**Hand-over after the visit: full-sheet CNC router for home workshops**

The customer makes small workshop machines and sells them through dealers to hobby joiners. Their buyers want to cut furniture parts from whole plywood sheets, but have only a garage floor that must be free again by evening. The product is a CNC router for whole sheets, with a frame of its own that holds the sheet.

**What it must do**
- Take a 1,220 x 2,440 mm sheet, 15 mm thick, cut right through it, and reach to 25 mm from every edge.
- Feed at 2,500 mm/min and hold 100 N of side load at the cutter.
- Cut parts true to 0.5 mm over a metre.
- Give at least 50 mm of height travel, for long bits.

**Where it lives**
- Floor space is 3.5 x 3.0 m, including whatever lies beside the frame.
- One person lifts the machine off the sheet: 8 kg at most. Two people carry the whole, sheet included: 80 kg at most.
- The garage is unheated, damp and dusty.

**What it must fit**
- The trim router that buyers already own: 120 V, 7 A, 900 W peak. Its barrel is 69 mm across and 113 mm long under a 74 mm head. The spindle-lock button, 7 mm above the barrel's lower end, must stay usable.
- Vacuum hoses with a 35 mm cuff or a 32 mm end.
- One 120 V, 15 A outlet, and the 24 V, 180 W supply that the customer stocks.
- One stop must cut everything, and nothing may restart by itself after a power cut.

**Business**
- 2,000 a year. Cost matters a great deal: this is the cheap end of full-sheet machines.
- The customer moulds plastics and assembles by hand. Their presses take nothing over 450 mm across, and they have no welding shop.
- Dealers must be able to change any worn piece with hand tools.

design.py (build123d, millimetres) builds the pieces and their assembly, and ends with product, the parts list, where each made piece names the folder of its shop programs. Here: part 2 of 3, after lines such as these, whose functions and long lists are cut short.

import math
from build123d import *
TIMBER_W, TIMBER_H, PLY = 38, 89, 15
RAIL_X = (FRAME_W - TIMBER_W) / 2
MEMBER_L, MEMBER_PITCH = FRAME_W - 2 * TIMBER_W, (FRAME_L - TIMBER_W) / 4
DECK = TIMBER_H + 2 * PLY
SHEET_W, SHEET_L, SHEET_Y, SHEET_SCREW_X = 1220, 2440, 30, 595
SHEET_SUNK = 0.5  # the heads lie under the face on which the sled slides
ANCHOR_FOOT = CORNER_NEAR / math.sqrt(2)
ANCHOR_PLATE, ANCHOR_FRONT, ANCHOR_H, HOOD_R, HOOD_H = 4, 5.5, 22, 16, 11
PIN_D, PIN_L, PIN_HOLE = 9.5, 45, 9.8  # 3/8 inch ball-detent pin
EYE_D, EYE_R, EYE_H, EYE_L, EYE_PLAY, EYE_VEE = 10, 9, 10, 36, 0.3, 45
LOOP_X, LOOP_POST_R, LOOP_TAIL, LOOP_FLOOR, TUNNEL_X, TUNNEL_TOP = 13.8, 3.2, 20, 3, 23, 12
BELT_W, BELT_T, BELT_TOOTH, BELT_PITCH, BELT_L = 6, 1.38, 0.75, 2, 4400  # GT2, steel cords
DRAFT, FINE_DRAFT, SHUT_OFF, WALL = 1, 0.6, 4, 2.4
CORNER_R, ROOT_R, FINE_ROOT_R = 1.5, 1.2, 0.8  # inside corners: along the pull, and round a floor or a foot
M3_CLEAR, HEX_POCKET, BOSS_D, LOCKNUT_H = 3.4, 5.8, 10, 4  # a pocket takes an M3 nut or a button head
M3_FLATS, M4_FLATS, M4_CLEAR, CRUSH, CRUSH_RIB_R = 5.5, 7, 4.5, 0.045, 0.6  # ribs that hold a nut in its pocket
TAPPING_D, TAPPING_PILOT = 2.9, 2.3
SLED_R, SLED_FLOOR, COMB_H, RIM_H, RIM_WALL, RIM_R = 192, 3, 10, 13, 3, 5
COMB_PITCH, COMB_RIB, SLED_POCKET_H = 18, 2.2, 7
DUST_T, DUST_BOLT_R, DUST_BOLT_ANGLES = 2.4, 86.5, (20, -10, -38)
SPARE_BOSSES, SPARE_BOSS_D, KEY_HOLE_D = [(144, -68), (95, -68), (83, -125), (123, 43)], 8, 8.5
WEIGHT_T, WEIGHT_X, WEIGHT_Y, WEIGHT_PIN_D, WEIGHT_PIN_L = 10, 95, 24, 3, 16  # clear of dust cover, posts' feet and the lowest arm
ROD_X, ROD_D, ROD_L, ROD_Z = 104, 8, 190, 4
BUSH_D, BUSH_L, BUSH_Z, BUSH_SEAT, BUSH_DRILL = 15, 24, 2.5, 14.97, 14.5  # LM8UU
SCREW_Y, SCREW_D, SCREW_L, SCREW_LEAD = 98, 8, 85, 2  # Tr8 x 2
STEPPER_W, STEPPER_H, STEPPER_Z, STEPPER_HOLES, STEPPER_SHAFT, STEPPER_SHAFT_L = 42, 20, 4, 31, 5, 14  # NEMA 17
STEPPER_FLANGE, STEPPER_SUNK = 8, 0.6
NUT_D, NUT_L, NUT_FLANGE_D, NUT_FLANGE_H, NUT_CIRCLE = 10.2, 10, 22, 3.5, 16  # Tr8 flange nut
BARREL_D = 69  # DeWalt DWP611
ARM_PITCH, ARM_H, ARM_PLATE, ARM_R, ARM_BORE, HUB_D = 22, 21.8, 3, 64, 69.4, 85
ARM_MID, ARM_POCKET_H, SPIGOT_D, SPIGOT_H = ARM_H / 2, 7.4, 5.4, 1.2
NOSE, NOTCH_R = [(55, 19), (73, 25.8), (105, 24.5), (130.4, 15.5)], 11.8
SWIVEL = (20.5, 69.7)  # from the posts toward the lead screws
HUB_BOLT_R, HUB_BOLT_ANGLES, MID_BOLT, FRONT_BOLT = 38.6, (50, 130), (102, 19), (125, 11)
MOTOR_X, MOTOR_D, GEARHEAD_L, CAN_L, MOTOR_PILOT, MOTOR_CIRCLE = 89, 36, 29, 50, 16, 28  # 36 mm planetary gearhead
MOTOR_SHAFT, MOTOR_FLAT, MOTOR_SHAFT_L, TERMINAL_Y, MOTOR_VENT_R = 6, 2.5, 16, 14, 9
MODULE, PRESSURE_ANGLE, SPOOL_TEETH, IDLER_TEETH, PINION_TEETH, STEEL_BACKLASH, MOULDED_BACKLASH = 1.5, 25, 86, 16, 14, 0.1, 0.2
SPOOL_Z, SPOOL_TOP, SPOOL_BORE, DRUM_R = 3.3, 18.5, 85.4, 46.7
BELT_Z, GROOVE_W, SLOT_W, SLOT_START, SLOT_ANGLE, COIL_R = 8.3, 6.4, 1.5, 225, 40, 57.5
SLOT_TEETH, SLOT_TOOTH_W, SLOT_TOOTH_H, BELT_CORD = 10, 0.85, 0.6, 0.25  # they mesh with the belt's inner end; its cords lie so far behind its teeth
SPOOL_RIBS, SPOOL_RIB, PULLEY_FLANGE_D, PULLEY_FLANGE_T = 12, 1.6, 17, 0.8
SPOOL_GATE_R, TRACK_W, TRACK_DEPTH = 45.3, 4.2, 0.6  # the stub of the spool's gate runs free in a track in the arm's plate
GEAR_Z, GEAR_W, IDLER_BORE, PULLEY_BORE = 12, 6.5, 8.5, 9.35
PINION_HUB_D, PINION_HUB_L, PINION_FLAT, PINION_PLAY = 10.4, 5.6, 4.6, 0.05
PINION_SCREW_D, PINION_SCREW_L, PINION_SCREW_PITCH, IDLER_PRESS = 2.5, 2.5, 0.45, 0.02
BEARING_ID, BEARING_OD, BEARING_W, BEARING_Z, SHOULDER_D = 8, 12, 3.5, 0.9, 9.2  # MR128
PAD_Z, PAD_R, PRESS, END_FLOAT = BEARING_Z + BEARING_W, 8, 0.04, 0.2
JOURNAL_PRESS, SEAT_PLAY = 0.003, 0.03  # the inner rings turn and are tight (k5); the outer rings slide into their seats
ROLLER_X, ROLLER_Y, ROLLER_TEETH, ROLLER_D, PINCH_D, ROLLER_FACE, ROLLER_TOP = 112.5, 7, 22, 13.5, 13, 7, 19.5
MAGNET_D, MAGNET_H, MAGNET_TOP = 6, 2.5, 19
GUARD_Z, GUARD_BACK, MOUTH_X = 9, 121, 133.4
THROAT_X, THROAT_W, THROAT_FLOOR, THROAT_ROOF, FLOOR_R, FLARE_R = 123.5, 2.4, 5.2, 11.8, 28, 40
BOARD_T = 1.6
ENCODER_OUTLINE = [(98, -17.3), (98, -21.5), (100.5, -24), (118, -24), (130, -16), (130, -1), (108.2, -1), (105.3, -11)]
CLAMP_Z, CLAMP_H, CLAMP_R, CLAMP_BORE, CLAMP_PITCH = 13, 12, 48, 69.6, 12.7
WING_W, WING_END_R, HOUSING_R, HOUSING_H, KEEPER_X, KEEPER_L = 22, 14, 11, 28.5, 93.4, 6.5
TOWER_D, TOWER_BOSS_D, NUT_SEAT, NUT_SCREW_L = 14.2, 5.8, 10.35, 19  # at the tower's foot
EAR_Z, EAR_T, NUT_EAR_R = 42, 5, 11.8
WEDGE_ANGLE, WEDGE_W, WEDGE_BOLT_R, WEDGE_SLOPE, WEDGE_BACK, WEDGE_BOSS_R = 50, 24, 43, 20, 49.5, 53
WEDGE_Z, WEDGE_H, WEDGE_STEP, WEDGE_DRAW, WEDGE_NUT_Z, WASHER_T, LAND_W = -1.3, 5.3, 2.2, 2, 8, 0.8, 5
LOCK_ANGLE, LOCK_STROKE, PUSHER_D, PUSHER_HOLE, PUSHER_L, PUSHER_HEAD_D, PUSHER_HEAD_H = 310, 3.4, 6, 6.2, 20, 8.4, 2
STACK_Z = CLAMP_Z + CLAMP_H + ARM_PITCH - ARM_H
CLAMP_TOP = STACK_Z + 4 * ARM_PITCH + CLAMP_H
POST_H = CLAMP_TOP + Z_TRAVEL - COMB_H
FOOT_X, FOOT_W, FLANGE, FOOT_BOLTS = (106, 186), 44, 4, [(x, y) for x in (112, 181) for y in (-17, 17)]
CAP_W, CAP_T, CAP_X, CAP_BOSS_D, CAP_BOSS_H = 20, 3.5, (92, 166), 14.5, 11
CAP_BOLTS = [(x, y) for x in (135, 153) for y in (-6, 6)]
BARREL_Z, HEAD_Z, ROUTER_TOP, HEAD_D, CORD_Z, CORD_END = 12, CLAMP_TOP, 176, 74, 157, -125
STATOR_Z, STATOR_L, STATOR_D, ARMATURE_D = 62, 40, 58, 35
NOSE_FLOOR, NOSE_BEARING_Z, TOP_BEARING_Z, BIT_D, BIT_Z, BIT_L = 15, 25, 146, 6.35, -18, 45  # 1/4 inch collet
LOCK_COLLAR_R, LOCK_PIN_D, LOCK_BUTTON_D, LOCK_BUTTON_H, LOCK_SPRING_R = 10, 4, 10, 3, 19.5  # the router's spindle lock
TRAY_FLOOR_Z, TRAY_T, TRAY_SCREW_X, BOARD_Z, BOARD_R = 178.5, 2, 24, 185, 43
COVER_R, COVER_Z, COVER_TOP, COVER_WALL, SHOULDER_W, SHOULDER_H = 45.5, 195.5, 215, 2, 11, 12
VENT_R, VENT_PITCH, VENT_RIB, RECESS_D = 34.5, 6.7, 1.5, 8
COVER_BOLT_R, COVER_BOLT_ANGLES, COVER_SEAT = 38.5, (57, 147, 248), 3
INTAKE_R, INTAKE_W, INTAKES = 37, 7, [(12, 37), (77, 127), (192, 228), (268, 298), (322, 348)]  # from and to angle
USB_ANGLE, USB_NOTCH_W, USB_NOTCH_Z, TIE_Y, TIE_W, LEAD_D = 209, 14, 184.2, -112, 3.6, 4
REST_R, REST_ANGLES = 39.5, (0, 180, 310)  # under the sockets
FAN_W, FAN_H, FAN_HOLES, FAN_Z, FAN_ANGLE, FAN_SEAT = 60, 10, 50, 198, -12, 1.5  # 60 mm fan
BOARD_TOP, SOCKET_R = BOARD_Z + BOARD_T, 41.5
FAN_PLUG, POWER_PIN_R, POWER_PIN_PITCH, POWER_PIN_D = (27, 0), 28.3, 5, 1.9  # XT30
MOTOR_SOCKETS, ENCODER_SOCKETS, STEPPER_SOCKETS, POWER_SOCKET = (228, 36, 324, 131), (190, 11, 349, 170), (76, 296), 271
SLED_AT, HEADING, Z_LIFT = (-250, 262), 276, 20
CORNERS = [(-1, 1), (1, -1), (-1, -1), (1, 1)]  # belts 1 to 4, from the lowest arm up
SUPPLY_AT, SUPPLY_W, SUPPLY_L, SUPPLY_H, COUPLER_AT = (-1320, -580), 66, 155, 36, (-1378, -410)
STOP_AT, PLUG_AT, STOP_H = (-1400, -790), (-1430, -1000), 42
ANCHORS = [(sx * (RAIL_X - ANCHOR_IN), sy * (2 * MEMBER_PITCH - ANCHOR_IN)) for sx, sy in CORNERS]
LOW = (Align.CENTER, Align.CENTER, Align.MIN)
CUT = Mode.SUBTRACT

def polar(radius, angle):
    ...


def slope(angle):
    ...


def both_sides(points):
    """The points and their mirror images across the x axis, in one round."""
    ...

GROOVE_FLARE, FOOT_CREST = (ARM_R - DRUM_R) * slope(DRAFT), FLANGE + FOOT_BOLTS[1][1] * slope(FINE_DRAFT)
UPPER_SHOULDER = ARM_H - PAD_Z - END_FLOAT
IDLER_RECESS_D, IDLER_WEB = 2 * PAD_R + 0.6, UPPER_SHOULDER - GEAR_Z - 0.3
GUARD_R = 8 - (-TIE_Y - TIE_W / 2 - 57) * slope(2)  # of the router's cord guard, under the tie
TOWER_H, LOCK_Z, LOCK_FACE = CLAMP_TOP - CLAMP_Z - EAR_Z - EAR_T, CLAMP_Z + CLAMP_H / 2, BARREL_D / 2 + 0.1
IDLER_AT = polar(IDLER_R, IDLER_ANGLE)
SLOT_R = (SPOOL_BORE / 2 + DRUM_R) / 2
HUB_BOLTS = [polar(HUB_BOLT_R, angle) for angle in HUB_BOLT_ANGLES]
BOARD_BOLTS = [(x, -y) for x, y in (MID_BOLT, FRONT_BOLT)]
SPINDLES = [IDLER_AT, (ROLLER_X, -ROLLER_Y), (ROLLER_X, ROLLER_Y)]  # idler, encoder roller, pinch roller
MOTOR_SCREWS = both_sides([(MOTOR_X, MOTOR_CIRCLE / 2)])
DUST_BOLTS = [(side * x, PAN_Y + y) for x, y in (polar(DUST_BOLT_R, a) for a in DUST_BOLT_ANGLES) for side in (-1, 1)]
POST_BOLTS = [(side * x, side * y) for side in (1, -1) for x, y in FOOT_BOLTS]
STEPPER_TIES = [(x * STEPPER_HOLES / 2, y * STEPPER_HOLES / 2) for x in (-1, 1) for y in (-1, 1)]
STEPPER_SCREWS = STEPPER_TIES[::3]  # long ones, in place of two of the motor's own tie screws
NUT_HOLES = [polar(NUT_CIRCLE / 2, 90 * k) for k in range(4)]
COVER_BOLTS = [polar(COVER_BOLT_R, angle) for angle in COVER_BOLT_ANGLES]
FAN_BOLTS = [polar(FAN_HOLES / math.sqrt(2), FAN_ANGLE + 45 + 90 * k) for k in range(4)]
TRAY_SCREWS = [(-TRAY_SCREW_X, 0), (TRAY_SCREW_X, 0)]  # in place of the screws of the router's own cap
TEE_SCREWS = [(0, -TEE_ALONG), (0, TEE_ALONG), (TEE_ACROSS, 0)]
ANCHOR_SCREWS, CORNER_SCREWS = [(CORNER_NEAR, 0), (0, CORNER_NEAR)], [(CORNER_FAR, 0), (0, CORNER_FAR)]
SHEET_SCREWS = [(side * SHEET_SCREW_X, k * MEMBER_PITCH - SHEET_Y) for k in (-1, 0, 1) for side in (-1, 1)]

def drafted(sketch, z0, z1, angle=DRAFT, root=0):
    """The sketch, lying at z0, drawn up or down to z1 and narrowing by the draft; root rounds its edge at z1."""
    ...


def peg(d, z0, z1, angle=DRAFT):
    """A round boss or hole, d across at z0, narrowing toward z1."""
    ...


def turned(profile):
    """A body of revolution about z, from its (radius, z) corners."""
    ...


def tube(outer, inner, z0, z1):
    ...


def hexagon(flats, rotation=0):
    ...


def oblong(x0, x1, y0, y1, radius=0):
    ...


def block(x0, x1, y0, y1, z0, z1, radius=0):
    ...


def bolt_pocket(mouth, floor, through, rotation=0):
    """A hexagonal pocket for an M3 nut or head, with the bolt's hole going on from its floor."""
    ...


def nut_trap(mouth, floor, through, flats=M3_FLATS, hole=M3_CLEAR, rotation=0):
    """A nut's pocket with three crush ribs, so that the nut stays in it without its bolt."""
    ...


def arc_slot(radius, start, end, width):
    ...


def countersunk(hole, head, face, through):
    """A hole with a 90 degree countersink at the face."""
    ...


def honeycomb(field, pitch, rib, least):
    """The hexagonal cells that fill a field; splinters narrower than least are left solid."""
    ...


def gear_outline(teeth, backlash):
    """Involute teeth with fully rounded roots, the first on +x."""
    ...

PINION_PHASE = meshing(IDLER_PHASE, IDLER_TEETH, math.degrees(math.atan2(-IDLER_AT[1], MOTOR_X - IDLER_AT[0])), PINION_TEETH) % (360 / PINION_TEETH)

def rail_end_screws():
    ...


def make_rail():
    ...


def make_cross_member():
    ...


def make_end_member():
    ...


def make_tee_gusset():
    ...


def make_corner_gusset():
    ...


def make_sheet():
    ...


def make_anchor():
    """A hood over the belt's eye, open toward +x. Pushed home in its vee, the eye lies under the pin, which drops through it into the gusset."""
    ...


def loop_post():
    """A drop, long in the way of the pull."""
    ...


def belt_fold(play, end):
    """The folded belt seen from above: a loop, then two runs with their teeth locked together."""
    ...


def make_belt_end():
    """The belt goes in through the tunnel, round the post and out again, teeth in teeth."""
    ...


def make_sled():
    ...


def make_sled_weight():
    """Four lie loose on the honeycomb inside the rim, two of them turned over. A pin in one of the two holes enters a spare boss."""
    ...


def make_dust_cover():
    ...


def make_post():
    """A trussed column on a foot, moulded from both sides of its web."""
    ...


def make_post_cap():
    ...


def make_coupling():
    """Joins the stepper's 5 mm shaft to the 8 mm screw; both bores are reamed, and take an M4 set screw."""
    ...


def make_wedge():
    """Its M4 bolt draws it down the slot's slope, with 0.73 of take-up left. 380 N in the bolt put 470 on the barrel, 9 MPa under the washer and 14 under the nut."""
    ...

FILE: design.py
def make_button_pusher():
    """Lies in the lower clamp with its head on the router's lock button; with Z up a finger reaches its other end."""
    with BuildPart() as pusher:
        add(peg(PUSHER_HEAD_D, PUSHER_HEAD_H, 0))
        add(peg(PUSHER_D, PUSHER_HEAD_H, PUSHER_L, FINE_DRAFT))
        fillet(pusher.edges().group_by(Axis.Z)[-1], 0.8)
        for end, floor in ((0, PUSHER_L / 2 - 1.5), (PUSHER_L, PUSHER_L / 2 + 1.5)):
            add(peg(3, end, floor, FINE_DRAFT), mode=CUT)
    return pusher.part


# ---------------------------------------------------------------- arms

def make_arm_half():
    """Two of these, one turned over, close round the spool: spigots on the +y bolts enter sockets on the -y ones."""
    bore, hub, rise = ARM_BORE / 2, HUB_D / 2, ARM_MID * slope(FINE_DRAFT)
    bolts = HUB_BOLTS + [MID_BOLT]
    with BuildPart() as groove:
        add(turned([(bore + 2.1, ARM_MID), (hub - 2.1, ARM_MID), (hub - 2.3, ARM_PLATE), (bore + 2.3, ARM_PLATE)]))
        with Locations(*both_sides(HUB_BOLTS)):
            add(peg(BOSS_D + 0.6, 0, ARM_H), mode=CUT)
    with BuildPart() as half:
        with BuildSketch() as plate:
            Circle(ARM_R)
            Polygon(*both_sides(NOSE), align=None)
            fillet(plate.vertices().filter_by(lambda v: 0 < v.X < ARM_R and abs(v.Y) > 1), 4)
            fillet(plate.vertices().group_by(Axis.X)[-1], 4)
            with Locations(*both_sides([polar(SCREW_Y, 90 - SWIVEL[1])])):  # passes the stepper's pilot and stops against the tower
                Circle(NOTCH_R, mode=CUT)
        extrude(amount=ARM_PLATE)
        inner, outer, floor = SPOOL_GATE_R - TRACK_W / 2, SPOOL_GATE_R + TRACK_W / 2, ARM_PLATE - TRACK_DEPTH
        add(turned([(inner, ARM_PLATE), (inner + TRACK_DEPTH, floor), (outer - TRACK_DEPTH, floor), (outer, ARM_PLATE)]), mode=CUT)
        add(peg(HUB_D, ARM_PLATE, ARM_MID, FINE_DRAFT))
        add(groove.part, mode=CUT)
        add(turned([(0, 0), (bore + 0.5, 0), (bore, 0.5), (bore + rise, ARM_MID), (0, ARM_MID)]), mode=CUT)
        with BuildSketch(Plane.XY.offset(ARM_PLATE)):  # pads that hold the bearings
            with Locations(*both_sides([IDLER_AT, SPINDLES[2]])):
                Circle(PAD_R)
            add(oblong(ROLLER_X, FRONT_BOLT[0], -FRONT_BOLT[1], FRONT_BOLT[1]))
            add(oblong(GUARD_BACK - 0.4, MOUTH_X, -4.4, 4.4), mode=CUT)  # room for the guard's floor
        extrude(amount=PAD_Z - ARM_PLATE)
        for bolt, top in ((MID_BOLT, ARM_MID), (FRONT_BOLT, GUARD_Z)):
            with Locations(*both_sides([bolt])):
                add(peg(BOSS_D, ARM_PLATE, top))
        with Locations(*bolts):
            add(peg(SPIGOT_D, ARM_MID, ARM_MID + SPIGOT_H, 3))
        with Locations(*[(x, -y) for x, y in bolts]):
            add(peg(SPIGOT_D + 0.25, ARM_MID, ARM_MID - SPIGOT_H - 0.2, 3), mode=CUT)
        for x, y in both_sides(bolts + [FRONT_BOLT]):
            with Locations((x, y)):
                add(bolt_pocket(0, ARM_POCKET_H, ARM_H, math.degrees(math.atan2(y, x)) + 30), mode=CUT)
        with Locations(*both_sides([IDLER_AT, SPINDLES[2]])):  # MR128 seats; the lip bears on the outer ring only
            seat = (BEARING_OD + SEAT_PLAY) / 2
            add(turned([(0, 0), (seat - 0.7, 0), (seat - 0.7, BEARING_Z), (seat, BEARING_Z), (seat, PAD_Z - 0.6), (seat + 0.3, PAD_Z), (0, PAD_Z)]), mode=CUT)
        with Locations((MOTOR_X, 0)):
            add(peg(MOTOR_PILOT + 0.15, 0, ARM_PLATE, 0), mode=CUT)
        with Locations(*MOTOR_SCREWS):
            add(countersunk(M3_CLEAR, 6.72, ARM_PLATE, 0), mode=CUT)
    return half.part


def belt_slot(width, slit=0):
    """The curved slot in the drum that takes the belt's inner end, with its way out and a straight slit from there on."""
    with BuildSketch() as slot:
        with BuildLine():
            arc = CenterArc((0, 0), SLOT_R, SLOT_START, SLOT_ANGLE)
            way_out = JernArc(arc @ 1, arc % 1, 3, -80)
            if slit:
                PolarLine(way_out @ 1, slit, direction=way_out % 1)
            offset(amount=width / 2)
        make_face()
    return slot.sketch


def slot_teeth(radius, height):
    """GT2 teeth that stand inward from that radius, in the middle of the slot."""
    step = math.degrees(BELT_PITCH / (SLOT_R + BELT_T / 2 - BELT_TOOTH - BELT_CORD))
    with BuildSketch() as teeth:
        with PolarLocations(radius, SLOT_TEETH, SLOT_START + (SLOT_ANGLE - (SLOT_TEETH - 1) * step) / 2, SLOT_TEETH * step):
            SlotOverall(2 * height, SLOT_TOOTH_W)
    return teeth.sketch


def make_spool():
    """The belt's end is pressed in edgewise from below, through the flange's slit and between the slot's teeth."""
    bore, low, high = SPOOL_BORE / 2, BELT_Z - GROOVE_W / 2, BELT_Z + GROOVE_W / 2
    flare, rim, web = GROOVE_FLARE, MODULE * SPOOL_TEETH / 2 - 5.5, high + 2.8
    with BuildSketch() as relief:  # cored from above, between the ribs
        Circle(rim)
        Circle(bore + 2.6, mode=CUT)
        with PolarLocations(0, SPOOL_RIBS):
            add(oblong(bore, ARM_R, -SPOOL_RIB / 2, SPOOL_RIB / 2), mode=CUT)
        fillet(relief.vertices(), CORNER_R)
    with BuildPart() as spool:
        with BuildSketch(Plane.XZ) as section:
            Polygon((0, SPOOL_Z), (ARM_R, SPOOL_Z), (ARM_R, low - flare), (DRUM_R, low), (DRUM_R, high), (rim + 3, high + flare), (0, high + flare), align=None)
            fillet(section.vertices().group_by(Axis.X)[1], (GROOVE_W - BELT_W) / 2)  # all that the belt's edges leave room for
        revolve(axis=Axis.Z)
        add(drafted(gear_outline(SPOOL_TEETH, MOULDED_BACKLASH), high + flare, SPOOL_TOP, 0))
        add(drafted(relief.sketch, SPOOL_TOP, web, root=ROOT_R), mode=CUT)
        rise = (high - SPOOL_Z) * slope(FINE_DRAFT)
        add(turned([(0, SPOOL_Z), (bore + 0.5, SPOOL_Z), (bore + rise, SPOOL_Z + 0.5), (bore, high + flare), (bore + rise, SPOOL_TOP - 0.5), (bore + 0.5, SPOOL_TOP), (0, SPOOL_TOP)]), mode=CUT)
        add(drafted(belt_slot(SLOT_W, ARM_R - DRUM_R), SPOOL_Z, high, FINE_DRAFT), mode=CUT)
        add(drafted(slot_teeth(SLOT_R + SLOT_W / 2, SLOT_TOOTH_H), high, SPOOL_Z, FINE_DRAFT))
    return spool.part


def make_idler():
    """Recessed round the upper bearing's pad, so that its teeth are as wide as the spool's."""
    with BuildPart() as idler:
        extrude(gear_outline(IDLER_TEETH, STEEL_BACKLASH), amount=GEAR_W)
        add(peg(IDLER_RECESS_D, GEAR_W, IDLER_WEB, 0), mode=CUT)
        add(peg(IDLER_BORE, 0, GEAR_W, 0), mode=CUT)
    return idler.part


def idler_shaft_profile():
    """(radius, z): the guide pulley runs loose on the waist, whose upper shoulder carries the gear."""
    journal, waist, seat = (BEARING_ID + JOURNAL_PRESS) / 2, SHOULDER_D / 2, (IDLER_BORE + IDLER_PRESS) / 2
    top, shoulder = UPPER_SHOULDER + BEARING_W, UPPER_SHOULDER
    return [(journal - 0.4, BEARING_Z), (journal, BEARING_Z + 0.4), (journal, PAD_Z), (waist, PAD_Z), (waist, GEAR_Z), (seat, GEAR_Z),
            (seat, shoulder - 0.3), (seat - 0.05, shoulder), (journal, shoulder), (journal, top - 0.4), (journal - 0.4, top)]


def make_idler_shaft():
    return turned([(0, BEARING_Z), *idler_shaft_profile(), (0, UPPER_SHOULDER + BEARING_W)])


def shaft_flat(play):
    with BuildSketch() as section:
        Circle(MOTOR_SHAFT / 2 + play)
        add(oblong(MOTOR_FLAT + play, MOTOR_SHAFT, -MOTOR_SHAFT, MOTOR_SHAFT), mode=CUT)
    return section.sketch


def pinion_hub():
    """Round, with a flat on which the set screw's hole starts."""
    with BuildSketch() as hub:
        Circle(PINION_HUB_D / 2)
        add(oblong(PINION_FLAT, PINION_HUB_D, -PINION_HUB_D, PINION_HUB_D), mode=CUT)
    return hub.sketch


def make_pinion():
    """The teeth stand on z = 0, the hub hangs below with a set screw on the shaft's flat."""
    with BuildPart() as pinion:
        extrude(gear_outline(PINION_TEETH, STEEL_BACKLASH), amount=GEAR_W)
        add(drafted(pinion_hub(), 0, -PINION_HUB_L, 0))
        add(drafted(shaft_flat(PINION_PLAY), -PINION_HUB_L, GEAR_W, 0), mode=CUT)
        with Locations(Pos(0, 0, -PINION_HUB_L / 2) * Rot(0, 90, 0)):
            Cylinder(PINION_SCREW_D / 2, PINION_HUB_D / 2, align=LOW, mode=CUT)
    return pinion.part


def roller(face, top):
    """A hollow roller with that solid face, and a stub for a bearing at each end."""
    stub, shoulder = (BEARING_ID + PRESS) / 2, SHOULDER_D / 2
    with BuildPart() as body:
        add(turned([(0, BEARING_Z), (stub - 0.3, BEARING_Z), (stub, BEARING_Z + 0.5), (stub, PAD_Z), (shoulder, PAD_Z), (shoulder, UPPER_SHOULDER),
                    (stub, UPPER_SHOULDER), (stub, top - 0.5), (stub - 0.15, top), (0, top)]))
        add(face)
        add(peg(MAGNET_D - 0.4, top, BEARING_Z, FINE_DRAFT), mode=CUT)
    return body.part


def pulley_teeth():
    """22 GT2 teeth: 44 mm of belt a turn."""
    with BuildSketch() as teeth:
        Circle(ROLLER_D / 2)
        with PolarLocations(ROLLER_D / 2, ROLLER_TEETH, start_angle=90):
            SlotOverall(2 * BELT_TOOTH + 0.1, 1.2, mode=CUT)
    return teeth.sketch


def make_guide_pulley():
    """Runs free on the idler's shaft. The belt's toothed side goes round it and the encoder roller; its back bends only on the spool."""
    low, high = PAD_Z + 0.1, GEAR_Z - END_FLOAT
    with BuildPart() as pulley:
        add(drafted(pulley_teeth(), low, high, 0))
        add(peg(PULLEY_FLANGE_D, low + PULLEY_FLANGE_T, low))  # carries the belt's edge; its rim overhangs the bearing's pad and takes the gate
        add(turned([(0, low), (PULLEY_BORE / 2, low), (PULLEY_BORE / 2, high - 0.3), (PULLEY_BORE / 2 + 0.3, high), (0, high)]), mode=CUT)
    return pulley.part


def make_encoder_roller():
    """The magnet, poled across its diameter, is glued into its upper end."""
    with BuildPart() as encoder:
        low, high = BELT_Z - ROLLER_FACE / 2, BELT_Z + ROLLER_FACE / 2
        with BuildPart(mode=Mode.PRIVATE) as face:
            add(drafted(pulley_teeth(), low, high, 0))
            add(peg(ROLLER_D - 2.4, high, UPPER_SHOULDER - 0.4))
        add(roller(face.part, ROLLER_TOP))
        add(peg(MAGNET_D + 0.1, ROLLER_TOP, MAGNET_TOP - MAGNET_H, 0), mode=CUT)
    return encoder.part


def make_pinch_roller():
    """Crowned by its draft, which meets at the belt's middle."""
    with BuildPart() as face:
        for z in (PAD_Z + 0.4, UPPER_SHOULDER - 0.4):
            add(peg(PINCH_D, BELT_Z, z, FINE_DRAFT))
    return roller(face.part, UPPER_SHOULDER + BEARING_W)


def guard_throat():
    """Opens both ways on arcs. The belt, which falls up to 17 degrees toward its anchor, leaves over the rounded floor and meets no edge."""
    x0, x1 = GUARD_BACK - 1, MOUTH_X + 1
    with BuildPart() as throat:
        with BuildSketch(Plane.XZ):
            add(oblong(x0, x1, 0, ARM_H))
            for z, radius in ((THROAT_FLOOR - FLOOR_R, FLOOR_R), (THROAT_ROOF + FLARE_R, FLARE_R)):
                with Locations((THROAT_X, z)):
                    Circle(radius, mode=CUT)
        extrude(amount=2 * THROAT_W, both=True)
        with Locations(*both_sides([(THROAT_X, FLARE_R + THROAT_W / 2)])):
            Cylinder(FLARE_R, ARM_H, align=LOW, mode=CUT)
    return throat.part


def make_belt_guard():
    """Clamped between the halves by the front bolts: its throat holds the belt at the rollers' height, and its shield stops the belt end."""
    x, y = FRONT_BOLT
    shield, top = NOSE[-1][0] + 0.3, ARM_H - GUARD_Z
    with BuildPart() as guard:
        with BuildSketch() as ears:
            with Locations((x, 0)):
                SlotCenterToCenter(2 * y, BOSS_D - 1, rotation=90)
            add(oblong(x, shield + 1, -y - 1, y + 1))
        add(drafted(ears.sketch, GUARD_Z, top))
        for z in (1, ARM_H - 1):
            add(drafted(oblong(shield, MOUTH_X, -y - 3, y + 3, 1), GUARD_Z, z))
        for z in (ARM_PLATE + 0.1, top + 2):
            add(drafted(oblong(GUARD_BACK, shield + 1, -4, 4), GUARD_Z, z))
        add(guard_throat(), mode=CUT)
        with Locations(*both_sides([FRONT_BOLT])):
            add(peg(M3_CLEAR, GUARD_Z, top, 0), mode=CUT)
    return guard.part


def make_encoder_board():
    with BuildPart() as board:
        with BuildSketch() as outline:
            Polygon(*ENCODER_OUTLINE, align=None)
            with Locations(*BOARD_BOLTS):
                Circle(1.6, mode=CUT)
        extrude(amount=BOARD_T)
    return board.part


# ---------------------------------------------------------------- controller

def usb_notch(margin):
    """Lets the USB plug's body past the tray's rim."""
    half = USB_NOTCH_W / 2 + margin
    return block(BOARD_R - 1, COVER_R + 1, -half, half, USB_NOTCH_Z - margin, BOARD_Z + 2).moved(Rot(0, 0, USB_ANGLE))


def make_tray():
    """Screwed to the router's head. The router draws its cooling air up through the curved intakes, under the board and down through the slots."""
    top, nut = TRAY_FLOOR_Z + TRAY_T, BOARD_Z - COVER_SEAT
    with BuildPart() as tray:
        add(turned([(0, TRAY_FLOOR_Z), (COVER_R - 2, TRAY_FLOOR_Z), (COVER_R - 0.2, TRAY_FLOOR_Z + 1.8), (COVER_R, BOARD_Z + 1), (BOARD_R + 0.6, BOARD_Z + 1),
                    (BOARD_R + 0.4, top + 1), (BOARD_R - 0.6, top), (0, top)]))
        add(turned([(HEAD_D / 2 - 8, TRAY_FLOOR_Z), (HEAD_D / 2 - 6, TRAY_FLOOR_Z), (HEAD_D / 2 - 6.1, ROUTER_TOP), (HEAD_D / 2 - 7.9, ROUTER_TOP)]))
        with Locations(*COVER_BOLTS):
            add(peg(BOSS_D + 0.6, top, BOARD_Z - 1.5))
            add(peg(7, top, BOARD_Z))
            add(nut_trap(TRAY_FLOOR_Z, nut, BOARD_Z), mode=CUT)
        with Locations(*[polar(REST_R, angle) for angle in REST_ANGLES]):
            add(peg(3, top, BOARD_Z))
        with Locations(*TRAY_SCREWS):
            add(peg(BOSS_D + 2, TRAY_FLOOR_Z, ROUTER_TOP))
            add(peg(7, top, TRAY_FLOOR_Z), mode=CUT)
            add(peg(M3_CLEAR, TRAY_FLOOR_Z, ROUTER_TOP, 0), mode=CUT)
        with BuildSketch(Plane.XY.offset(TRAY_FLOOR_Z)):
            with GridLocations(6, 0, 5, 1):
                SlotOverall(44, 3.5, rotation=90)
            for start, end in INTAKES:
                add(arc_slot(INTAKE_R, start, end, INTAKE_W))
        extrude(amount=TRAY_T, mode=CUT)
        add(usb_notch(0), mode=CUT)
    return tray.part


def make_main_board():
    with BuildPart() as board:
        with BuildSketch():
            Circle(BOARD_R)
            with Locations(*COVER_BOLTS):
                Circle(1.6, mode=CUT)
            with Locations(*[Rot(0, 0, POWER_SOCKET) * Pos(POWER_PIN_R, side * POWER_PIN_PITCH / 2) for side in (-1, 1)]):
                Circle(POWER_PIN_D / 2, mode=CUT)
        extrude(amount=BOARD_T)
    return board.part


def dome(inset):
    """The cover's outside, or with an inset the room under it."""
    knee = COVER_TOP - SHOULDER_H
    rim = (COVER_R - inset + (knee - COVER_Z) * slope(DRAFT), COVER_Z)
    with BuildPart() as shell:
        with BuildSketch(Plane.XZ):
            with BuildLine():
                shoulder = EllipticalCenterArc((COVER_R - SHOULDER_W, knee), SHOULDER_W - inset, SHOULDER_H - inset, 0, arc_size=90)
                Polyline(shoulder @ 1, (0, COVER_TOP - inset), (0, COVER_Z), rim, shoulder @ 0)
            make_face()
        revolve(axis=Axis.Z)
    return shell.part


def make_cover():
    fan_top, seat = FAN_Z + FAN_H, BOARD_TOP + COVER_SEAT
    with BuildSketch() as field:
        Circle(VENT_R)
        with Locations(*FAN_BOLTS, *COVER_BOLTS):
            Circle(RECESS_D / 2 + 1.7, mode=CUT)
    pillars = [Rot(0, 0, angle) * Pos(COVER_BOLT_R, 0) for angle in COVER_BOLT_ANGLES]
    with BuildPart() as bosses:
        with Locations(*FAN_BOLTS):
            add(peg(RECESS_D + 2, COVER_TOP, fan_top))
        with Locations(*pillars):  # each with a web to the wall
            add(peg(RECESS_D + 3, COVER_TOP, BOARD_TOP, 2))
            add(drafted(oblong(0, RECESS_D + 2, -RECESS_D / 2 - 0.5, RECESS_D / 2 + 0.5), COVER_TOP, COVER_Z))
        add(dome(COVER_WALL / 2) + peg(2 * COVER_R, COVER_Z, BOARD_Z, 0), mode=Mode.INTERSECT)
    with BuildPart() as cover:
        add(dome(0))
        add(dome(COVER_WALL), mode=CUT)
        add(bosses.part)
        with Locations(*FAN_BOLTS):
            add(peg(RECESS_D - 1, COVER_TOP + 1, fan_top + FAN_SEAT), mode=CUT)
            add(peg(M3_CLEAR, COVER_TOP, fan_top, 0), mode=CUT)
        with Locations(*pillars):
            add(peg(RECESS_D + 0.1, COVER_TOP + 1, seat, 2), mode=CUT)
            add(peg(M3_CLEAR, seat, BOARD_TOP, 0), mode=CUT)
        add(drafted(honeycomb(field.sketch, VENT_PITCH, VENT_RIB, least=0.7), COVER_TOP - COVER_WALL - 0.5, COVER_TOP + 1, 0), mode=CUT)
    return cover.part


# ---------------------------------------------------------------- bought parts

def button_screw(length):
    """ISO 7380, M3."""
    with BuildPart() as screw:
        add(turned([(0, -length), (1.15, -length), (1.5, 0.35 - length), (1.5, 0), (2.85, 0), (2.85, 0.25), (2.3, 1.05), (1.3, 1.65), (0, 1.65)]))
        add(drafted(hexagon(2), 1.65, 0.6, 0), mode=CUT)
    return screw.part


def make_wedge_bolt():
    """ISO 7380, M4 x 12."""
    with BuildPart() as screw:
        add(turned([(0, -12), (1.55, -12), (2, -11.5), (2, 0), (3.8, 0), (3.8, 0.35), (3.1, 1.4), (1.6, 2.2), (0, 2.2)]))
        add(drafted(hexagon(2.5), 2.2, 0.9, 0), mode=CUT)
    return screw.part


def make_wedge_nut():
    """ISO 4035, M4."""
    with BuildPart() as nut:
        extrude(hexagon(M4_FLATS), amount=2)
        add(peg(4, 0, 2, 0), mode=CUT)
    return nut.part


def countersunk_screw(length):
    """ISO 10642, M3."""
    with BuildPart() as screw:
        add(turned([(0, -length), (1.2, -length), (1.5, 0.3 - length), (1.5, -1.86), (3.36, 0), (0, 0)]))
        add(drafted(hexagon(2), 0, -1.1, 0), mode=CUT)
    return screw.part


def set_screw(d, length):
    """ISO 4026."""
    with BuildPart() as screw:
        add(turned([(0, -length), (0.38 * d, -length), (d / 2, 0.12 * d - length), (d / 2, 0), (0, 0)]))
        add(drafted(hexagon(d / 2), 0, -0.39 * d, 0), mode=CUT)
    return screw.part


def cross_recess(screw, top, width):
    with BuildPart() as recessed:
        add(screw)
        with PolarLocations(0, 2, angular_range=180):
            add(block(-width / 2, width / 2, -0.4, 0.4, top, top - 0.3 * width), mode=CUT)
    return recessed.part


def wood_screw(d, length):
    return cross_recess(turned([(0, -length), (d / 2, 1.2 * d - length), (d / 2, -d / 2), (d, 0), (0, 0)]), 0, d)


def make_keeper_screw():
    return cross_recess(turned([(0, -KEEPER_L), (0.3, -KEEPER_L), (1.45, 2.3 - KEEPER_L), (1.45, 0), (4, 0), (4, 0.7), (2.75, 0.7), (2.75, 1.4), (1.8, 2.4), (0, 2.4)]), 2.4, 3)


def make_lead_nut_screw():
    r, tip = TAPPING_D / 2, -NUT_SCREW_L
    return cross_recess(turned([(0, tip), (0.3, tip), (r, tip + 2.3), (r, 0), (2.75, 0), (2.75, 1.4), (1.8, 2.4), (0, 2.4)]), 2.4, 3)


def make_locknut():
    """ISO 10511, M3."""
    with BuildPart() as nut:
        extrude(hexagon(M3_FLATS), amount=2.4)
        add(peg(5.2, 2.4, LOCKNUT_H, 14))
        add(peg(3, 0, LOCKNUT_H, 0), mode=CUT)
    return nut.part


def make_anchor_pin():
    """Its detent ball, which catches under the gusset, is left out."""
    with BuildPart() as pin:
        add(turned([(0, -PIN_L), (PIN_D / 2 - 1, -PIN_L), (PIN_D / 2, 1 - PIN_L), (PIN_D / 2, 0), (7, 0), (7, 3), (4, 5), (4, 12), (0, 12)]))
        with Locations(Pos(0, 0, 19) * Rot(90, 0, 0)):
            Torus(10, 1)
    return pin.part


def make_belt_loop():
    with BuildPart() as loop:
        with BuildSketch():
            add(belt_fold(0, EYE_L))
            add(loop_post(), mode=CUT)
        extrude(amount=BELT_W)
    return loop.part


def make_belt_coil():
    """The flat spiral on the spool, with its inner end locked in the drum's toothed slot; drawn as a ring of its mean size."""
    with BuildPart() as coil:
        add(tube(2 * COIL_R, 2 * DRUM_R, BELT_Z - BELT_W / 2, BELT_Z + BELT_W / 2))
        add(drafted(belt_slot(BELT_T) - slot_teeth(SLOT_R + BELT_T / 2, BELT_TOOTH), BELT_Z - BELT_W / 2, BELT_Z + BELT_W / 2, 0))
    return coil.part


def bearing_rings(bore, outside, width):
    """Inner and outer ring; balls and shields are left out."""
    split = bore + 0.35 * (outside - bore)
    return tube(split, bore, 0, width), tube(outside, split + 0.2, 0, width)


def make_guide_rod():
    r = ROD_D / 2
    return turned([(0, 0), (r - 0.5, 0), (r, 0.5), (r, ROD_L - 0.5), (r - 0.5, ROD_L), (0, ROD_L)])


def make_bushing():
    r, bore = BUSH_D / 2, ROD_D / 2 + 0.02
    groove = lambda z: [(r, z), (r - 0.35, z), (r - 0.35, z + 1.1), (r, z + 1.1)]
    return turned([(bore + 0.5, 0), (r, 0), *groove(3.2), *groove(BUSH_L - 4.3), (r, BUSH_L), (bore + 0.5, BUSH_L), (bore, BUSH_L - 0.5), (bore, 0.5)])


def make_stepper():
    """Only the front flange is tapped. Its tie screws run up to it from the rear cover; two of them are taken out."""
    with BuildPart() as stepper:
        with BuildSketch() as face:
            Rectangle(STEPPER_W, STEPPER_W)
            chamfer(face.vertices(), 4)
        extrude(amount=STEPPER_H)
        add(peg(22, STEPPER_H, STEPPER_H + 2, 0))
        add(peg(STEPPER_SHAFT + 0.1, 2, STEPPER_H + 2, 0), mode=CUT)
        with Locations(*STEPPER_TIES):
            add(peg(3, STEPPER_H, STEPPER_H - 4, 0), mode=CUT)
        with Locations(*STEPPER_SCREWS):
            add(peg(3, 0, STEPPER_H, 0), mode=CUT)
            add(peg(M3_CLEAR, 0, STEPPER_H - STEPPER_FLANGE, 0), mode=CUT)
            add(peg(5.8, 0, 2.2, 0), mode=CUT)
    return stepper.part


def make_stepper_shaft():
    top = STEPPER_H + STEPPER_SHAFT_L
    with BuildPart() as shaft:
        add(peg(STEPPER_SHAFT - 0.02, 2.1, top, 0))
        add(block(STEPPER_SHAFT / 2 - 0.5, STEPPER_SHAFT, -STEPPER_SHAFT, STEPPER_SHAFT, STEPPER_H + 4, top), mode=CUT)
    return shaft.part


def make_lead_screw():
    r = SCREW_D / 2 - 0.02
    return turned([(0, 0), (r - 0.5, 0), (r, 0.5), (r, SCREW_L - 1), (r - 1, SCREW_L), (0, SCREW_L)])


def make_lead_nut():
    """The flange's upper face is z = 0."""
    with BuildPart() as nut:
        add(peg(NUT_D, -NUT_FLANGE_H - 1.5, NUT_L, 0))
        add(peg(NUT_FLANGE_D, -NUT_FLANGE_H, 0, 0))
        add(peg(SCREW_D + 0.1, -NUT_L, NUT_L, 0), mode=CUT)
        with Locations(*NUT_HOLES):
            add(peg(3.5, -NUT_FLANGE_H, 0, 0), mode=CUT)
    return nut.part


def make_belt_motor():
    """A size 555 motor with a flux ring on its planetary gearhead; the mounting face is z = 0."""
    r, top = MOTOR_D / 2, GEARHEAD_L + CAN_L
    with BuildPart() as motor:
        add(turned([(0, -2), (MOTOR_PILOT / 2, -2), (MOTOR_PILOT / 2, 0), (r - 0.5, 0), (r, 0.5), (r, GEARHEAD_L - 0.5), (r - 1, GEARHEAD_L), (r - 0.1, GEARHEAD_L + 1),
                    (r - 0.1, GEARHEAD_L + 8), (r + 0.6, GEARHEAD_L + 8), (r + 0.6, top - 13), (r - 0.1, top - 13), (r - 0.1, top), (r - 1, top), (r - 1, top - 0.8),
                    (12.5, top - 0.8), (11.8, top + 0.2), (6.8, top + 0.2), (6.3, top + 2.4), (4, top + 2.4), (3.6, top + 3), (1.6, top + 3), (1.6, top + 4), (0, top + 4)]))
        add(peg(MOTOR_SHAFT + 0.1, -2, 12, 0), mode=CUT)
        with PolarLocations(MOTOR_CIRCLE / 2, 4):
            add(peg(3, 0, 7, 0), mode=CUT)
        with BuildSketch(Plane.XY.offset(top + 1)):  # the end cap's vents, holes and lanced tabs
            for start in (25, 110, 205, 290):
                add(arc_slot(MOTOR_VENT_R, start, start + 45, 1.4))
            with PolarLocations(MOTOR_VENT_R, 2):
                Circle(1.1)
        extrude(amount=-5, mode=CUT)
        with PolarLocations(0, 2):
            add(block(13, r - 1.4, -2.2, 2.2, top, top - 2), mode=CUT)
        with Locations(*[Rot(0, 0, angle) for angle in (50, 130, 230, 310)]):  # where the can is staked over the cap
            add(block(r - 1.5, r, -1.6, 1.6, top, top - 0.8), mode=CUT)
        with PolarLocations(0, 2, start_angle=90):  # windows beside the brushes
            add(block(r - 2.5, r, -5, 5, top - 7, top - 11), mode=CUT)
        with Locations((0, -TERMINAL_Y), (0, TERMINAL_Y)):
            add(block(-1.8, 1.8, -1, 1, top - 1, top + 5))
    return motor.part


def make_motor_shaft():
    with BuildPart() as shaft:
        add(peg(MOTOR_SHAFT, -3, 11.9, 0))
        add(drafted(shaft_flat(0), -3, -MOTOR_SHAFT_L, 0))
    return shaft.part


def lock_axis():
    """z runs outward through the spindle lock, from the cutter's axis."""
    return Rot(0, 0, LOCK_ANGLE) * Pos(0, 0, LOCK_Z) * Rot(0, 90, 0)


def make_router_barrel():
    r, well = BARREL_D / 2, LOCK_COLLAR_R + 1
    with BuildPart() as barrel:
        add(turned([(well, BARREL_Z), (r - 1, BARREL_Z), (r, BARREL_Z + 1), (r, HEAD_Z), (r - 2.5, HEAD_Z), (r - 2.5, NOSE_FLOOR), (19, NOSE_FLOOR),
                    (19, NOSE_BEARING_Z + 9), (16, NOSE_BEARING_Z + 9), (16, NOSE_BEARING_Z), (13, NOSE_BEARING_Z), (13, NOSE_BEARING_Z - 1), (well, NOSE_BEARING_Z - 1)]))
        with BuildSketch(Plane.XY.offset(BARREL_Z)):
            with PolarLocations(25.5, 5, start_angle=LOCK_ANGLE + 60, angular_range=300):
                SlotOverall(16, 7, rotation=90)
        extrude(amount=NOSE_FLOOR - BARREL_Z, mode=CUT)
        with Locations(lock_axis()):
            add(peg(LOCK_BUTTON_D + 3, 17, r - 1.5, 0))
            add(peg(LOCK_BUTTON_D + 0.2, LOCK_SPRING_R, r, 0), mode=CUT)
            add(peg(LOCK_PIN_D + 0.1, 0, r, 0), mode=CUT)
    return barrel.part


def make_lock_button():
    """Flush with the barrel. Pushed in, its pin enters the spindle's collar and holds it against the collet's spanner."""
    tip, under = LOCK_COLLAR_R + 0.4, LOCK_FACE - LOCK_BUTTON_H
    return turned([(0, tip), (LOCK_PIN_D / 2 - 0.4, tip), (LOCK_PIN_D / 2, tip + 0.4), (LOCK_PIN_D / 2, under), (LOCK_BUTTON_D / 2, under),
                   (LOCK_BUTTON_D / 2, LOCK_FACE - 0.8), (LOCK_BUTTON_D / 2 - 2, LOCK_FACE), (0, LOCK_FACE)])


def make_lock_spring():
    return tube(7, 5.8, 0, LOCK_FACE - LOCK_BUTTON_H - LOCK_SPRING_R)

def make_router_head():
    """The yellow head, with the sleeve that carries stator, brushes and top bearing. Its shoulder stands on the upper clamp."""
    r, sleeve, seat = HEAD_D / 2, BARREL_D / 2 - 2.5, TOP_BEARING_Z + 6
    with BuildPart() as head:
        with BuildSketch(Plane.XZ) as section:
            Polygon((0, ROUTER_TOP), (r, ROUTER_TOP), (r, HEAD_Z + 0.5), (r - 0.3, HEAD_Z), (sleeve, HEAD_Z), (sleeve, STATOR_Z + 20), (STATOR_D / 2, STATOR_Z + 20),
                    (STATOR_D / 2, TOP_BEARING_Z), (9.5, TOP_BEARING_Z), (9.5, seat), (sleeve + 2, seat), (sleeve + 2, ROUTER_TOP - 7), (0, ROUTER_TOP - 7), align=None)
            fillet(section.vertices().group_by(Axis.Y)[-1].sort_by(Axis.X)[-1], 5)
        revolve(axis=Axis.Z)
        add(block(-14.5, 14.5, -57, -sleeve - 2, CORD_Z - 12, CORD_Z + 12, 3))
        add(block(-8, 8, -50, -r - 1, CORD_Z + 12, CORD_Z + 12.8))
        add(block(-15, 15, sleeve + 2, 46, CORD_Z - 14, CORD_Z + 12, 3))
        with PolarLocations(0, 2):
            add(block(13, STATOR_D / 2 + 1, -6, 6, HEAD_Z - 3, HEAD_Z + 9))
            add(block(12, 26, -3, 3, HEAD_Z, HEAD_Z + 6), mode=CUT)
        with BuildSketch(Plane.XY.offset(TOP_BEARING_Z)):
            with PolarLocations(20, 2, start_angle=90):
                SlotOverall(26, 9, rotation=90)
        extrude(amount=6, mode=CUT)
        with BuildSketch(Plane.XY.offset(ROUTER_TOP)):
            with GridLocations(6, 0, 5, 1):
                SlotOverall(44, 3, rotation=90)
        extrude(amount=-7, mode=CUT)
        with Locations(*TRAY_SCREWS):
            add(peg(3, ROUTER_TOP, ROUTER_TOP - 7, 0), mode=CUT)
    return head.part


def make_router_stator():
    with BuildPart() as stator:
        with BuildSketch(Plane.XY.offset(STATOR_Z)):
            Circle(STATOR_D / 2)
            Circle(ARMATURE_D / 2 + 0.5, mode=CUT)
            with PolarLocations(20, 2):
                SlotOverall(24, 8, rotation=90, mode=CUT)
        extrude(amount=STATOR_L)
    return stator.part


def make_field_coil():
    """One of two, round the pole on +y."""
    with BuildPart() as coil:
        with BuildSketch(Plane.XZ.offset(-4)):
            with Locations((0, STATOR_Z + STATOR_L / 2)):
                RectangleRounded(46, STATOR_L + 20, 9)
        extrude(amount=-STATOR_D / 2)
        add(tube(STATOR_D - 6, ARMATURE_D + 3, STATOR_Z - 10, STATOR_Z + STATOR_L + 10), mode=Mode.INTERSECT)
        add(make_router_stator(), mode=CUT)
    return coil.part


def make_router_armature():
    """Shaft with the lock's collar, laminated core and fan."""
    r, top = ARMATURE_D / 2, STATOR_Z + STATOR_L
    with BuildPart() as armature:
        add(turned([(BIT_D / 2 + 0.1, 18), (3.9, 18), (4.8, 3), (6.5, 3), (6.5, BARREL_Z + 1), (LOCK_COLLAR_R, BARREL_Z + 1), (LOCK_COLLAR_R, NOSE_BEARING_Z), (7.5, NOSE_BEARING_Z),
                    (7.5, NOSE_BEARING_Z + 9), (9, NOSE_BEARING_Z + 9), (9, 47), (5, 47), (5, STATOR_Z), (r, STATOR_Z),
                    (r, top), (5, top), (5, TOP_BEARING_Z), (3, TOP_BEARING_Z), (3, TOP_BEARING_Z + 6), (0, TOP_BEARING_Z + 6), (0, BIT_Z + BIT_L + 3), (BIT_D / 2 + 0.1, BIT_Z + BIT_L + 3)]))
        with PolarLocations(r, 12):
            add(block(-2, 1, -1, 1, STATOR_Z, top), mode=CUT)
        with Locations(lock_axis(), Rot(0, 0, 180) * lock_axis()):
            add(peg(LOCK_PIN_D + 0.2, LOCK_COLLAR_R + 0.4 - LOCK_STROKE, LOCK_COLLAR_R, 0), mode=CUT)
        with Locations(*[Rot(0, 0, 45 * k) * Pos(18, 0, 42) * Rot(40, 0, 0) for k in range(8)]):
            Box(22, 10, 1)
    return armature.part


def make_router_winding():
    """The armature's winding heads and commutator, which its slots join."""
    r, top = ARMATURE_D / 2 - 1.5, STATOR_Z + STATOR_L
    with BuildPart() as winding:
        add(turned([(5, STATOR_Z), (5, STATOR_Z - 13), (r - 4, STATOR_Z - 11), (r, STATOR_Z - 5), (r, STATOR_Z)]))
        add(turned([(5, top), (r, top), (r, top + 5), (r - 4, top + 12), (9, top + 16), (12, top + 19), (11, top + 21), (11, HEAD_Z + 12), (5, HEAD_Z + 12)]))
        with PolarLocations(r + 1.5, 12):
            add(block(-2, -1, -1, 1, STATOR_Z - 1, top + 1))
    return winding.part


def make_router_brush():
    return block(11.05, 26, -3, 3, HEAD_Z, HEAD_Z + 6)


def make_collet():
    """The slit collet and its nut, which screws onto the spindle's nose."""
    with BuildPart() as collet:
        add(drafted(hexagon(17), 3, BARREL_Z - 1.5, 0))
        add(peg(16, 3, 0.5, 35))
        add(peg(13, 3, BARREL_Z, 0), mode=CUT)
        add(turned([(0, 3), (4.8, 3), (3.9, 18), (0, 18)]))
        add(peg(BIT_D - 0.02, 0, 18, 0), mode=CUT)
        with PolarLocations(0, 2, angular_range=180):
            add(block(-4.9, 4.9, -0.25, 0.25, 0, 15), mode=CUT)
    return collet.part


def make_bit():
    """A carbide cutter with two straight flutes."""
    with BuildPart() as bit:
        add(peg(BIT_D, BIT_Z, BIT_Z + BIT_L, 0))
        with PolarLocations(0, 2):
            add(block(0.8, BIT_D, 0, BIT_D, BIT_Z, -1), mode=CUT)
    return bit.part


def make_cord_guard():
    with BuildPart() as guard:
        with Locations(Pos(0, 0, CORD_Z) * Rot(-90, 0, 0)):
            add(peg(16, -57, CORD_END, 2))
    return guard.part


def make_cable_tie():
    """Binds the 24 V lead to the router's cord guard, so that no pull reaches its plug."""
    lead = GUARD_R + LEAD_D / 2
    lean = math.degrees(math.asin((GUARD_R - LEAD_D / 2) / lead))

    def bundle(more):
        (x0, y0), (x1, y1) = polar(GUARD_R + more, lean), polar(LEAD_D / 2 + more, lean)
        with BuildSketch() as section:
            with BuildLine():
                ThreePointArc((x0, y0), (0, -GUARD_R - more), (-x0, y0))
                ThreePointArc((x1, lead + y1), (0, lead + LEAD_D / 2 + more), (-x1, lead + y1))
                for side in (-1, 1):
                    Line((side * x0, y0), (side * x1, lead + y1))
            make_face()
        return section.sketch

    with BuildPart() as tie:
        with BuildSketch(Plane.XZ.offset(-TIE_Y)):
            with Locations((0, CORD_Z)):
                add(bundle(1))
                add(oblong(-2.5, 2.5, -GUARD_R - 4, -GUARD_R - 0.2))
                add(bundle(0), mode=CUT)
        extrude(amount=TIE_W / 2, both=True)
    return tie.part


def make_router_switch():
    return block(-9, 9, 46, 49, CORD_Z - 8, CORD_Z + 6, 1)


def make_fan_frame():
    with BuildPart() as frame:
        with BuildSketch():
            RectangleRounded(FAN_W, FAN_W, 4)
            Circle(FAN_W / 2 - 1.2, mode=CUT)
            with GridLocations(FAN_HOLES, FAN_HOLES, 2, 2):
                Circle(M3_CLEAR / 2, mode=CUT)
        extrude(amount=FAN_H)
        with BuildSketch():
            Circle(13)
            Rectangle(FAN_W - 1, 2.5)
            Rectangle(2.5, FAN_W - 1)
        extrude(amount=1.5)
        add(peg(7, 1.5, 7.5, 0))
    return frame.part


def make_fan_rotor():
    with BuildPart() as rotor:
        add(peg(26, 1.8, FAN_H - 0.5, 0))
        with Locations(*[Rot(0, 0, 40 * k) * Pos(19.5, 0, 5.6) * Rot(35, 0, 0) for k in range(9)]):
            Box(16, 10, 0.8)
        add(peg(7.1, 1.8, 7.7, 0), mode=CUT)
    return rotor.part


def connector(width, height, depth, plug):
    """A keyed socket whose mouth is at x = 0, with its plug pushed home."""
    with BuildPart() as pair:
        add(block(-depth, 0, -width / 2, width / 2, 0, height))
        add(block(0, plug, 0.6 - width / 2, width / 2 - 0.6, 0.6, height - 0.9))
        add(block(0, plug, -1, 1, height - 0.9, height - 0.1))
    return pair.part


def upright_connector(width):
    with BuildPart() as pair:
        add(block(-width / 2, width / 2, -2.1, 2.1, 0, 4.2))
        add(block(0.9 - width / 2, width / 2 - 0.9, -1.6, 1.6, 4.2, 7.3))
    return pair.part


def make_supply():
    with BuildPart() as brick:
        Box(SUPPLY_W, SUPPLY_L, SUPPLY_H, align=LOW)
        fillet(brick.edges(), 4)
    return brick.part


def make_plug(length):
    with BuildPart() as plug:
        for y, size in ((-length / 2, 26), (length / 2 - 18, 26), (length / 2, 12)):
            with BuildSketch(Plane.XZ.offset(-y)):
                with Locations((0, 11)):
                    RectangleRounded(size, size * 22 / 26, 4)
        loft(ruled=True)
    return plug.part


def make_stop_box():
    with BuildPart() as box:
        Box(56, 90, STOP_H, align=LOW)
        fillet(box.edges().filter_by(Axis.Z), 6)
    return box.part


def make_stop_button():
    return turned([(0, 0), (8, 0), (8, 5), (14, 6), (14, 10), (9, 13), (0, 14)])


def make_stop_socket():
    """For the vacuum, at the box's side with its face up; marked 6 A at most."""
    with BuildPart() as outlet:
        add(block(-58, -28, -22, 22, 0, STOP_H))
        for y in (-6.35, 6.35):
            add(block(-44, -36, y - 1, y + 1, STOP_H, STOP_H - 12), mode=CUT)
        with Locations((-51, 0)):
            add(peg(5, STOP_H, STOP_H - 12, 0), mode=CUT)
    return outlet.part


# ---------------------------------------------------------------- places

def bearing_to(anchor, at):
    return math.degrees(math.atan2(anchor[1] - at[1], anchor[0] - at[0]))


DOWN = Rot(180, 0, 0)
SLED = Pos(*SLED_AT, DECK) * Rot(0, 0, HEADING)
CARRIAGE = SLED * Pos(0, 0, Z_LIFT)
BEARINGS = [bearing_to(anchor, SLED_AT) for anchor in ANCHORS]
ARMS = [Pos(*SLED_AT, DECK + Z_LIFT + STACK_Z + k * ARM_PITCH) * Rot(0, 0, angle) for k, angle in enumerate(BEARINGS)]
OVER = Pos(0, 0, ARM_H) * DOWN
MOTOR, PINION = Pos(MOTOR_X, 0, ARM_H), Pos(MOTOR_X, 0, GEAR_Z) * Rot(0, 0, PINION_PHASE)
EYES = [Pos(*anchor, DECK) * Rot(0, 0, angle + 180) for anchor, angle in zip(ANCHORS, BEARINGS)]
HOODS = [Pos(*anchor, DECK) * Rot(0, 0, bearing_to((0, 0), corner)) for anchor, corner in zip(ANCHORS, CORNERS)]
CLAMPS = [CARRIAGE * Pos(0, 0, CLAMP_Z), CARRIAGE * Pos(0, 0, CLAMP_TOP) * Rot(0, 180, 0)]
WEDGES = [clamp * Rot(0, 0, WEDGE_ANGLE) for clamp in CLAMPS]
POSTS = [SLED * Rot(0, 0, angle) * Pos(0, 0, COMB_H) for angle in (0, 180)]
WEIGHTS = [SLED * Pos(0, 0, COMB_H) * turn for turn in (Pos(0, 0, WEIGHT_T) * DOWN, Location(), Rot(0, 0, 180), Pos(0, 0, WEIGHT_T) * Rot(0, 180, 0))]
WEIGHT_PINS = [(side * x, y) for side in (1, -1) for x, y in SPARE_BOSSES[::3]]
Z_DRIVES = [SLED * Pos(0, side * SCREW_Y) for side in (1, -1)]
LEAD_NUTS = [CLAMPS[0] * Pos(0, side * SCREW_Y, EAR_Z) for side in (1, -1)]
LOCK = CARRIAGE * lock_axis()
FAN = CARRIAGE * Pos(0, 0, FAN_Z) * Rot(0, 0, FAN_ANGLE)
FACES = [Pos(0, 0, DECK - PLY), Pos(0, 0, PLY) * DOWN]  # gussets above and below the timber
TEES = [face * Rot(0, 0, turn) * Pos(-RAIL_X, k * MEMBER_PITCH) for face in FACES for turn in (0, 180) for k in (-1, 0, 1)]
KNEES = [face * Pos(sx * RAIL_X, sy * 2 * MEMBER_PITCH) * Rot(0, 0, bearing_to((0, 0), (sx, sy)) - 45) for face in FACES for sx, sy in CORNERS]
RAILS = [Rot(0, 0, turn) * Pos(RAIL_X, 0, DECK / 2) for turn in (0, 180)]
SHEET = Pos(0, SHEET_Y, DECK - PLY)
SUPPLY, STOP, COUPLER, PLUG = Pos(*SUPPLY_AT), Pos(*STOP_AT), Pos(*COUPLER_AT), Pos(*PLUG_AT)


def socket(angle):
    return CARRIAGE * Rot(0, 0, angle) * Pos(SOCKET_R, 0, BOARD_TOP)


def spot(place, *point):
    return [round(v, 3) for v in (place * Pos(*point)).position]


def way(place, *direction):
    return [round(v, 4) for v in (place * Pos(*direction)).position - place.position]


def copies(name, count, group=0):
    """The names of the group-th set of count copies."""
    return [f"{name}-{group * count + k + 1}" for k in range(count)]


if __name__ == "__main__":
    rail, cross_member, end_member, tee_gusset, corner_gusset = make_rail(), make_cross_member(), make_end_member(), make_tee_gusset(), make_corner_gusset()
    anchor, anchor_pin, belt_end, belt_loop, belt_coil = make_anchor(), make_anchor_pin(), make_belt_end(), make_belt_loop(), make_belt_coil()
    post, post_cap, guide_rod, bushing, wedge = make_post(), make_post_cap(), make_guide_rod(), make_bushing(), make_wedge()
    wedge_bolt, wedge_washer, wedge_nut, nut_screw, tie_screw = make_wedge_bolt(), tube(9, 4.3, 0, WASHER_T), make_wedge_nut(), make_lead_nut_screw(), countersunk_screw(20)
    stepper, stepper_shaft, coupling, lead_screw, lead_nut = make_stepper(), make_stepper_shaft(), make_coupling(), make_lead_screw(), make_lead_nut()
    arm_half, spool, idler, idler_shaft, pinion, belt_guard = make_arm_half(), make_spool(), make_idler(), make_idler_shaft(), make_pinion(), make_belt_guard()
    encoder_roller, pinch_roller, guide_pulley, encoder_board, board_connector = make_encoder_roller(), make_pinch_roller(), make_guide_pulley(), make_encoder_board(), upright_connector(8.2)
    belt_motor, motor_shaft, magnet, field_coil, brush = make_belt_motor(), make_motor_shaft(), peg(MAGNET_D, 0, MAGNET_H, 0), make_field_coil(), make_router_brush()
    (inner_ring, outer_ring), nose_rings, top_rings = bearing_rings(BEARING_ID, BEARING_OD, BEARING_W), bearing_rings(15, 32, 9), bearing_rings(6, 19, 6)
    m3 = {length: button_screw(length) for length in (10, 12, 16, 22)}
    sunk, locknut, keeper, pinion_screw, coupling_screw = countersunk_screw(8), make_locknut(), make_keeper_screw(), set_screw(PINION_SCREW_D, PINION_SCREW_L), set_screw(4, 4)
    short_screw, anchor_screw, long_screw = wood_screw(4, 35), wood_screw(4, 40), wood_screw(5, 80)
    sled_weight, weight_pin = make_sled_weight(), peg(WEIGHT_PIN_D, 0, WEIGHT_PIN_L, 0)
    motor_plug, encoder_plug, stepper_plug = connector(7.4, 6.1, 7, 2.5), connector(8.2, 4.3, 4.1, 2.5), connector(9.9, 4.8, 6, 2.5)
    bearing_seats = [arm * Pos(*at, z) for arm in ARMS for z in (BEARING_Z, UPPER_SHOULDER) for at in SPINDLES]

    assembly = Compound(children=[
        *[place * rail for place in RAILS],  # Rail
        *[Pos(0, k * MEMBER_PITCH, DECK / 2) * cross_member for k in (-1, 0, 1)],  # Cross member
        *[Pos(0, k * MEMBER_PITCH, DECK / 2) * end_member for k in (-2, 2)],  # End member
        *[place * Pos(TIMBER_W / 2, y, z) * Rot(0, 90, 0) * long_screw for place in RAILS for y, z in rail_end_screws()],  # Rail screw
        *[place * tee_gusset for place in TEES],  # Tee gusset
        *[place * corner_gusset for place in KNEES],  # Corner gusset
        *[place * Pos(*at, PLY) * short_screw for place in TEES for at in TEE_SCREWS],  # Tee screw
        *[place * Pos(*at, PLY) * short_screw for k, place in enumerate(KNEES) for at in CORNER_SCREWS + ANCHOR_SCREWS * (k >= 4)],  # Corner screw
        SHEET * make_sheet(),  # Sheet-1
        *[SHEET * Pos(*at, PLY - SHEET_SUNK) * short_screw for at in SHEET_SCREWS],  # Sheet screw
        *[hood * anchor for hood in HOODS],  # Anchor
        *[hood * Pos(0, side * ANCHOR_FOOT, ANCHOR_PLATE) * anchor_screw for hood in HOODS for side in (-1, 1)],  # Anchor screw
        *[hood * Pos(0, 0, ANCHOR_H) * anchor_pin for hood in HOODS],  # Anchor pin
        *[eye * belt_end for eye in EYES],  # Belt end
        *[eye * Pos(0, 0, LOOP_FLOOR) * belt_loop for eye in EYES],  # Belt loop
        SLED * make_sled(),  # Sled-1
        *[place * sled_weight for place in WEIGHTS],  # Sled weight
        *[SLED * Pos(*at, COMB_H + WEIGHT_T - WEIGHT_PIN_L) * weight_pin for at in WEIGHT_PINS],  # Weight pin
        SLED * Pos(0, 0, COMB_H) * make_dust_cover(),  # Dust cover-1
        *[SLED * Pos(*at, COMB_H + DUST_T) * m3[10] for at in DUST_BOLTS],  # Dust cover bolt
        *[SLED * Pos(*at, SLED_POCKET_H) * DOWN * locknut for at in DUST_BOLTS + POST_BOLTS],  # Sled nut
        *[place * post for place in POSTS],  # Post
        *[SLED * Pos(*at, COMB_H + FLANGE) * m3[12] for at in POST_BOLTS],  # Post bolt
        *[place * Pos(0, 0, POST_H) * post_cap for place in POSTS],  # Post cap
        *[place * Pos(*at, POST_H + CAP_T) * m3[12] for place in POSTS for at in CAP_BOLTS],  # Cap bolt
        *[place * Pos(*at, POST_H - FLANGE) * Rot(0, 0, 30) * DOWN * locknut for place in POSTS for at in CAP_BOLTS],  # Cap nut
        *[SLED * Pos(side * ROD_X, 0, ROD_Z) * guide_rod for side in (1, -1)],  # Guide rod
        *[place * Pos(0, 0, STEPPER_Z) * stepper for place in Z_DRIVES],  # Stepper
        *[place * Pos(0, 0, STEPPER_Z) * stepper_shaft for place in Z_DRIVES],  # Stepper shaft
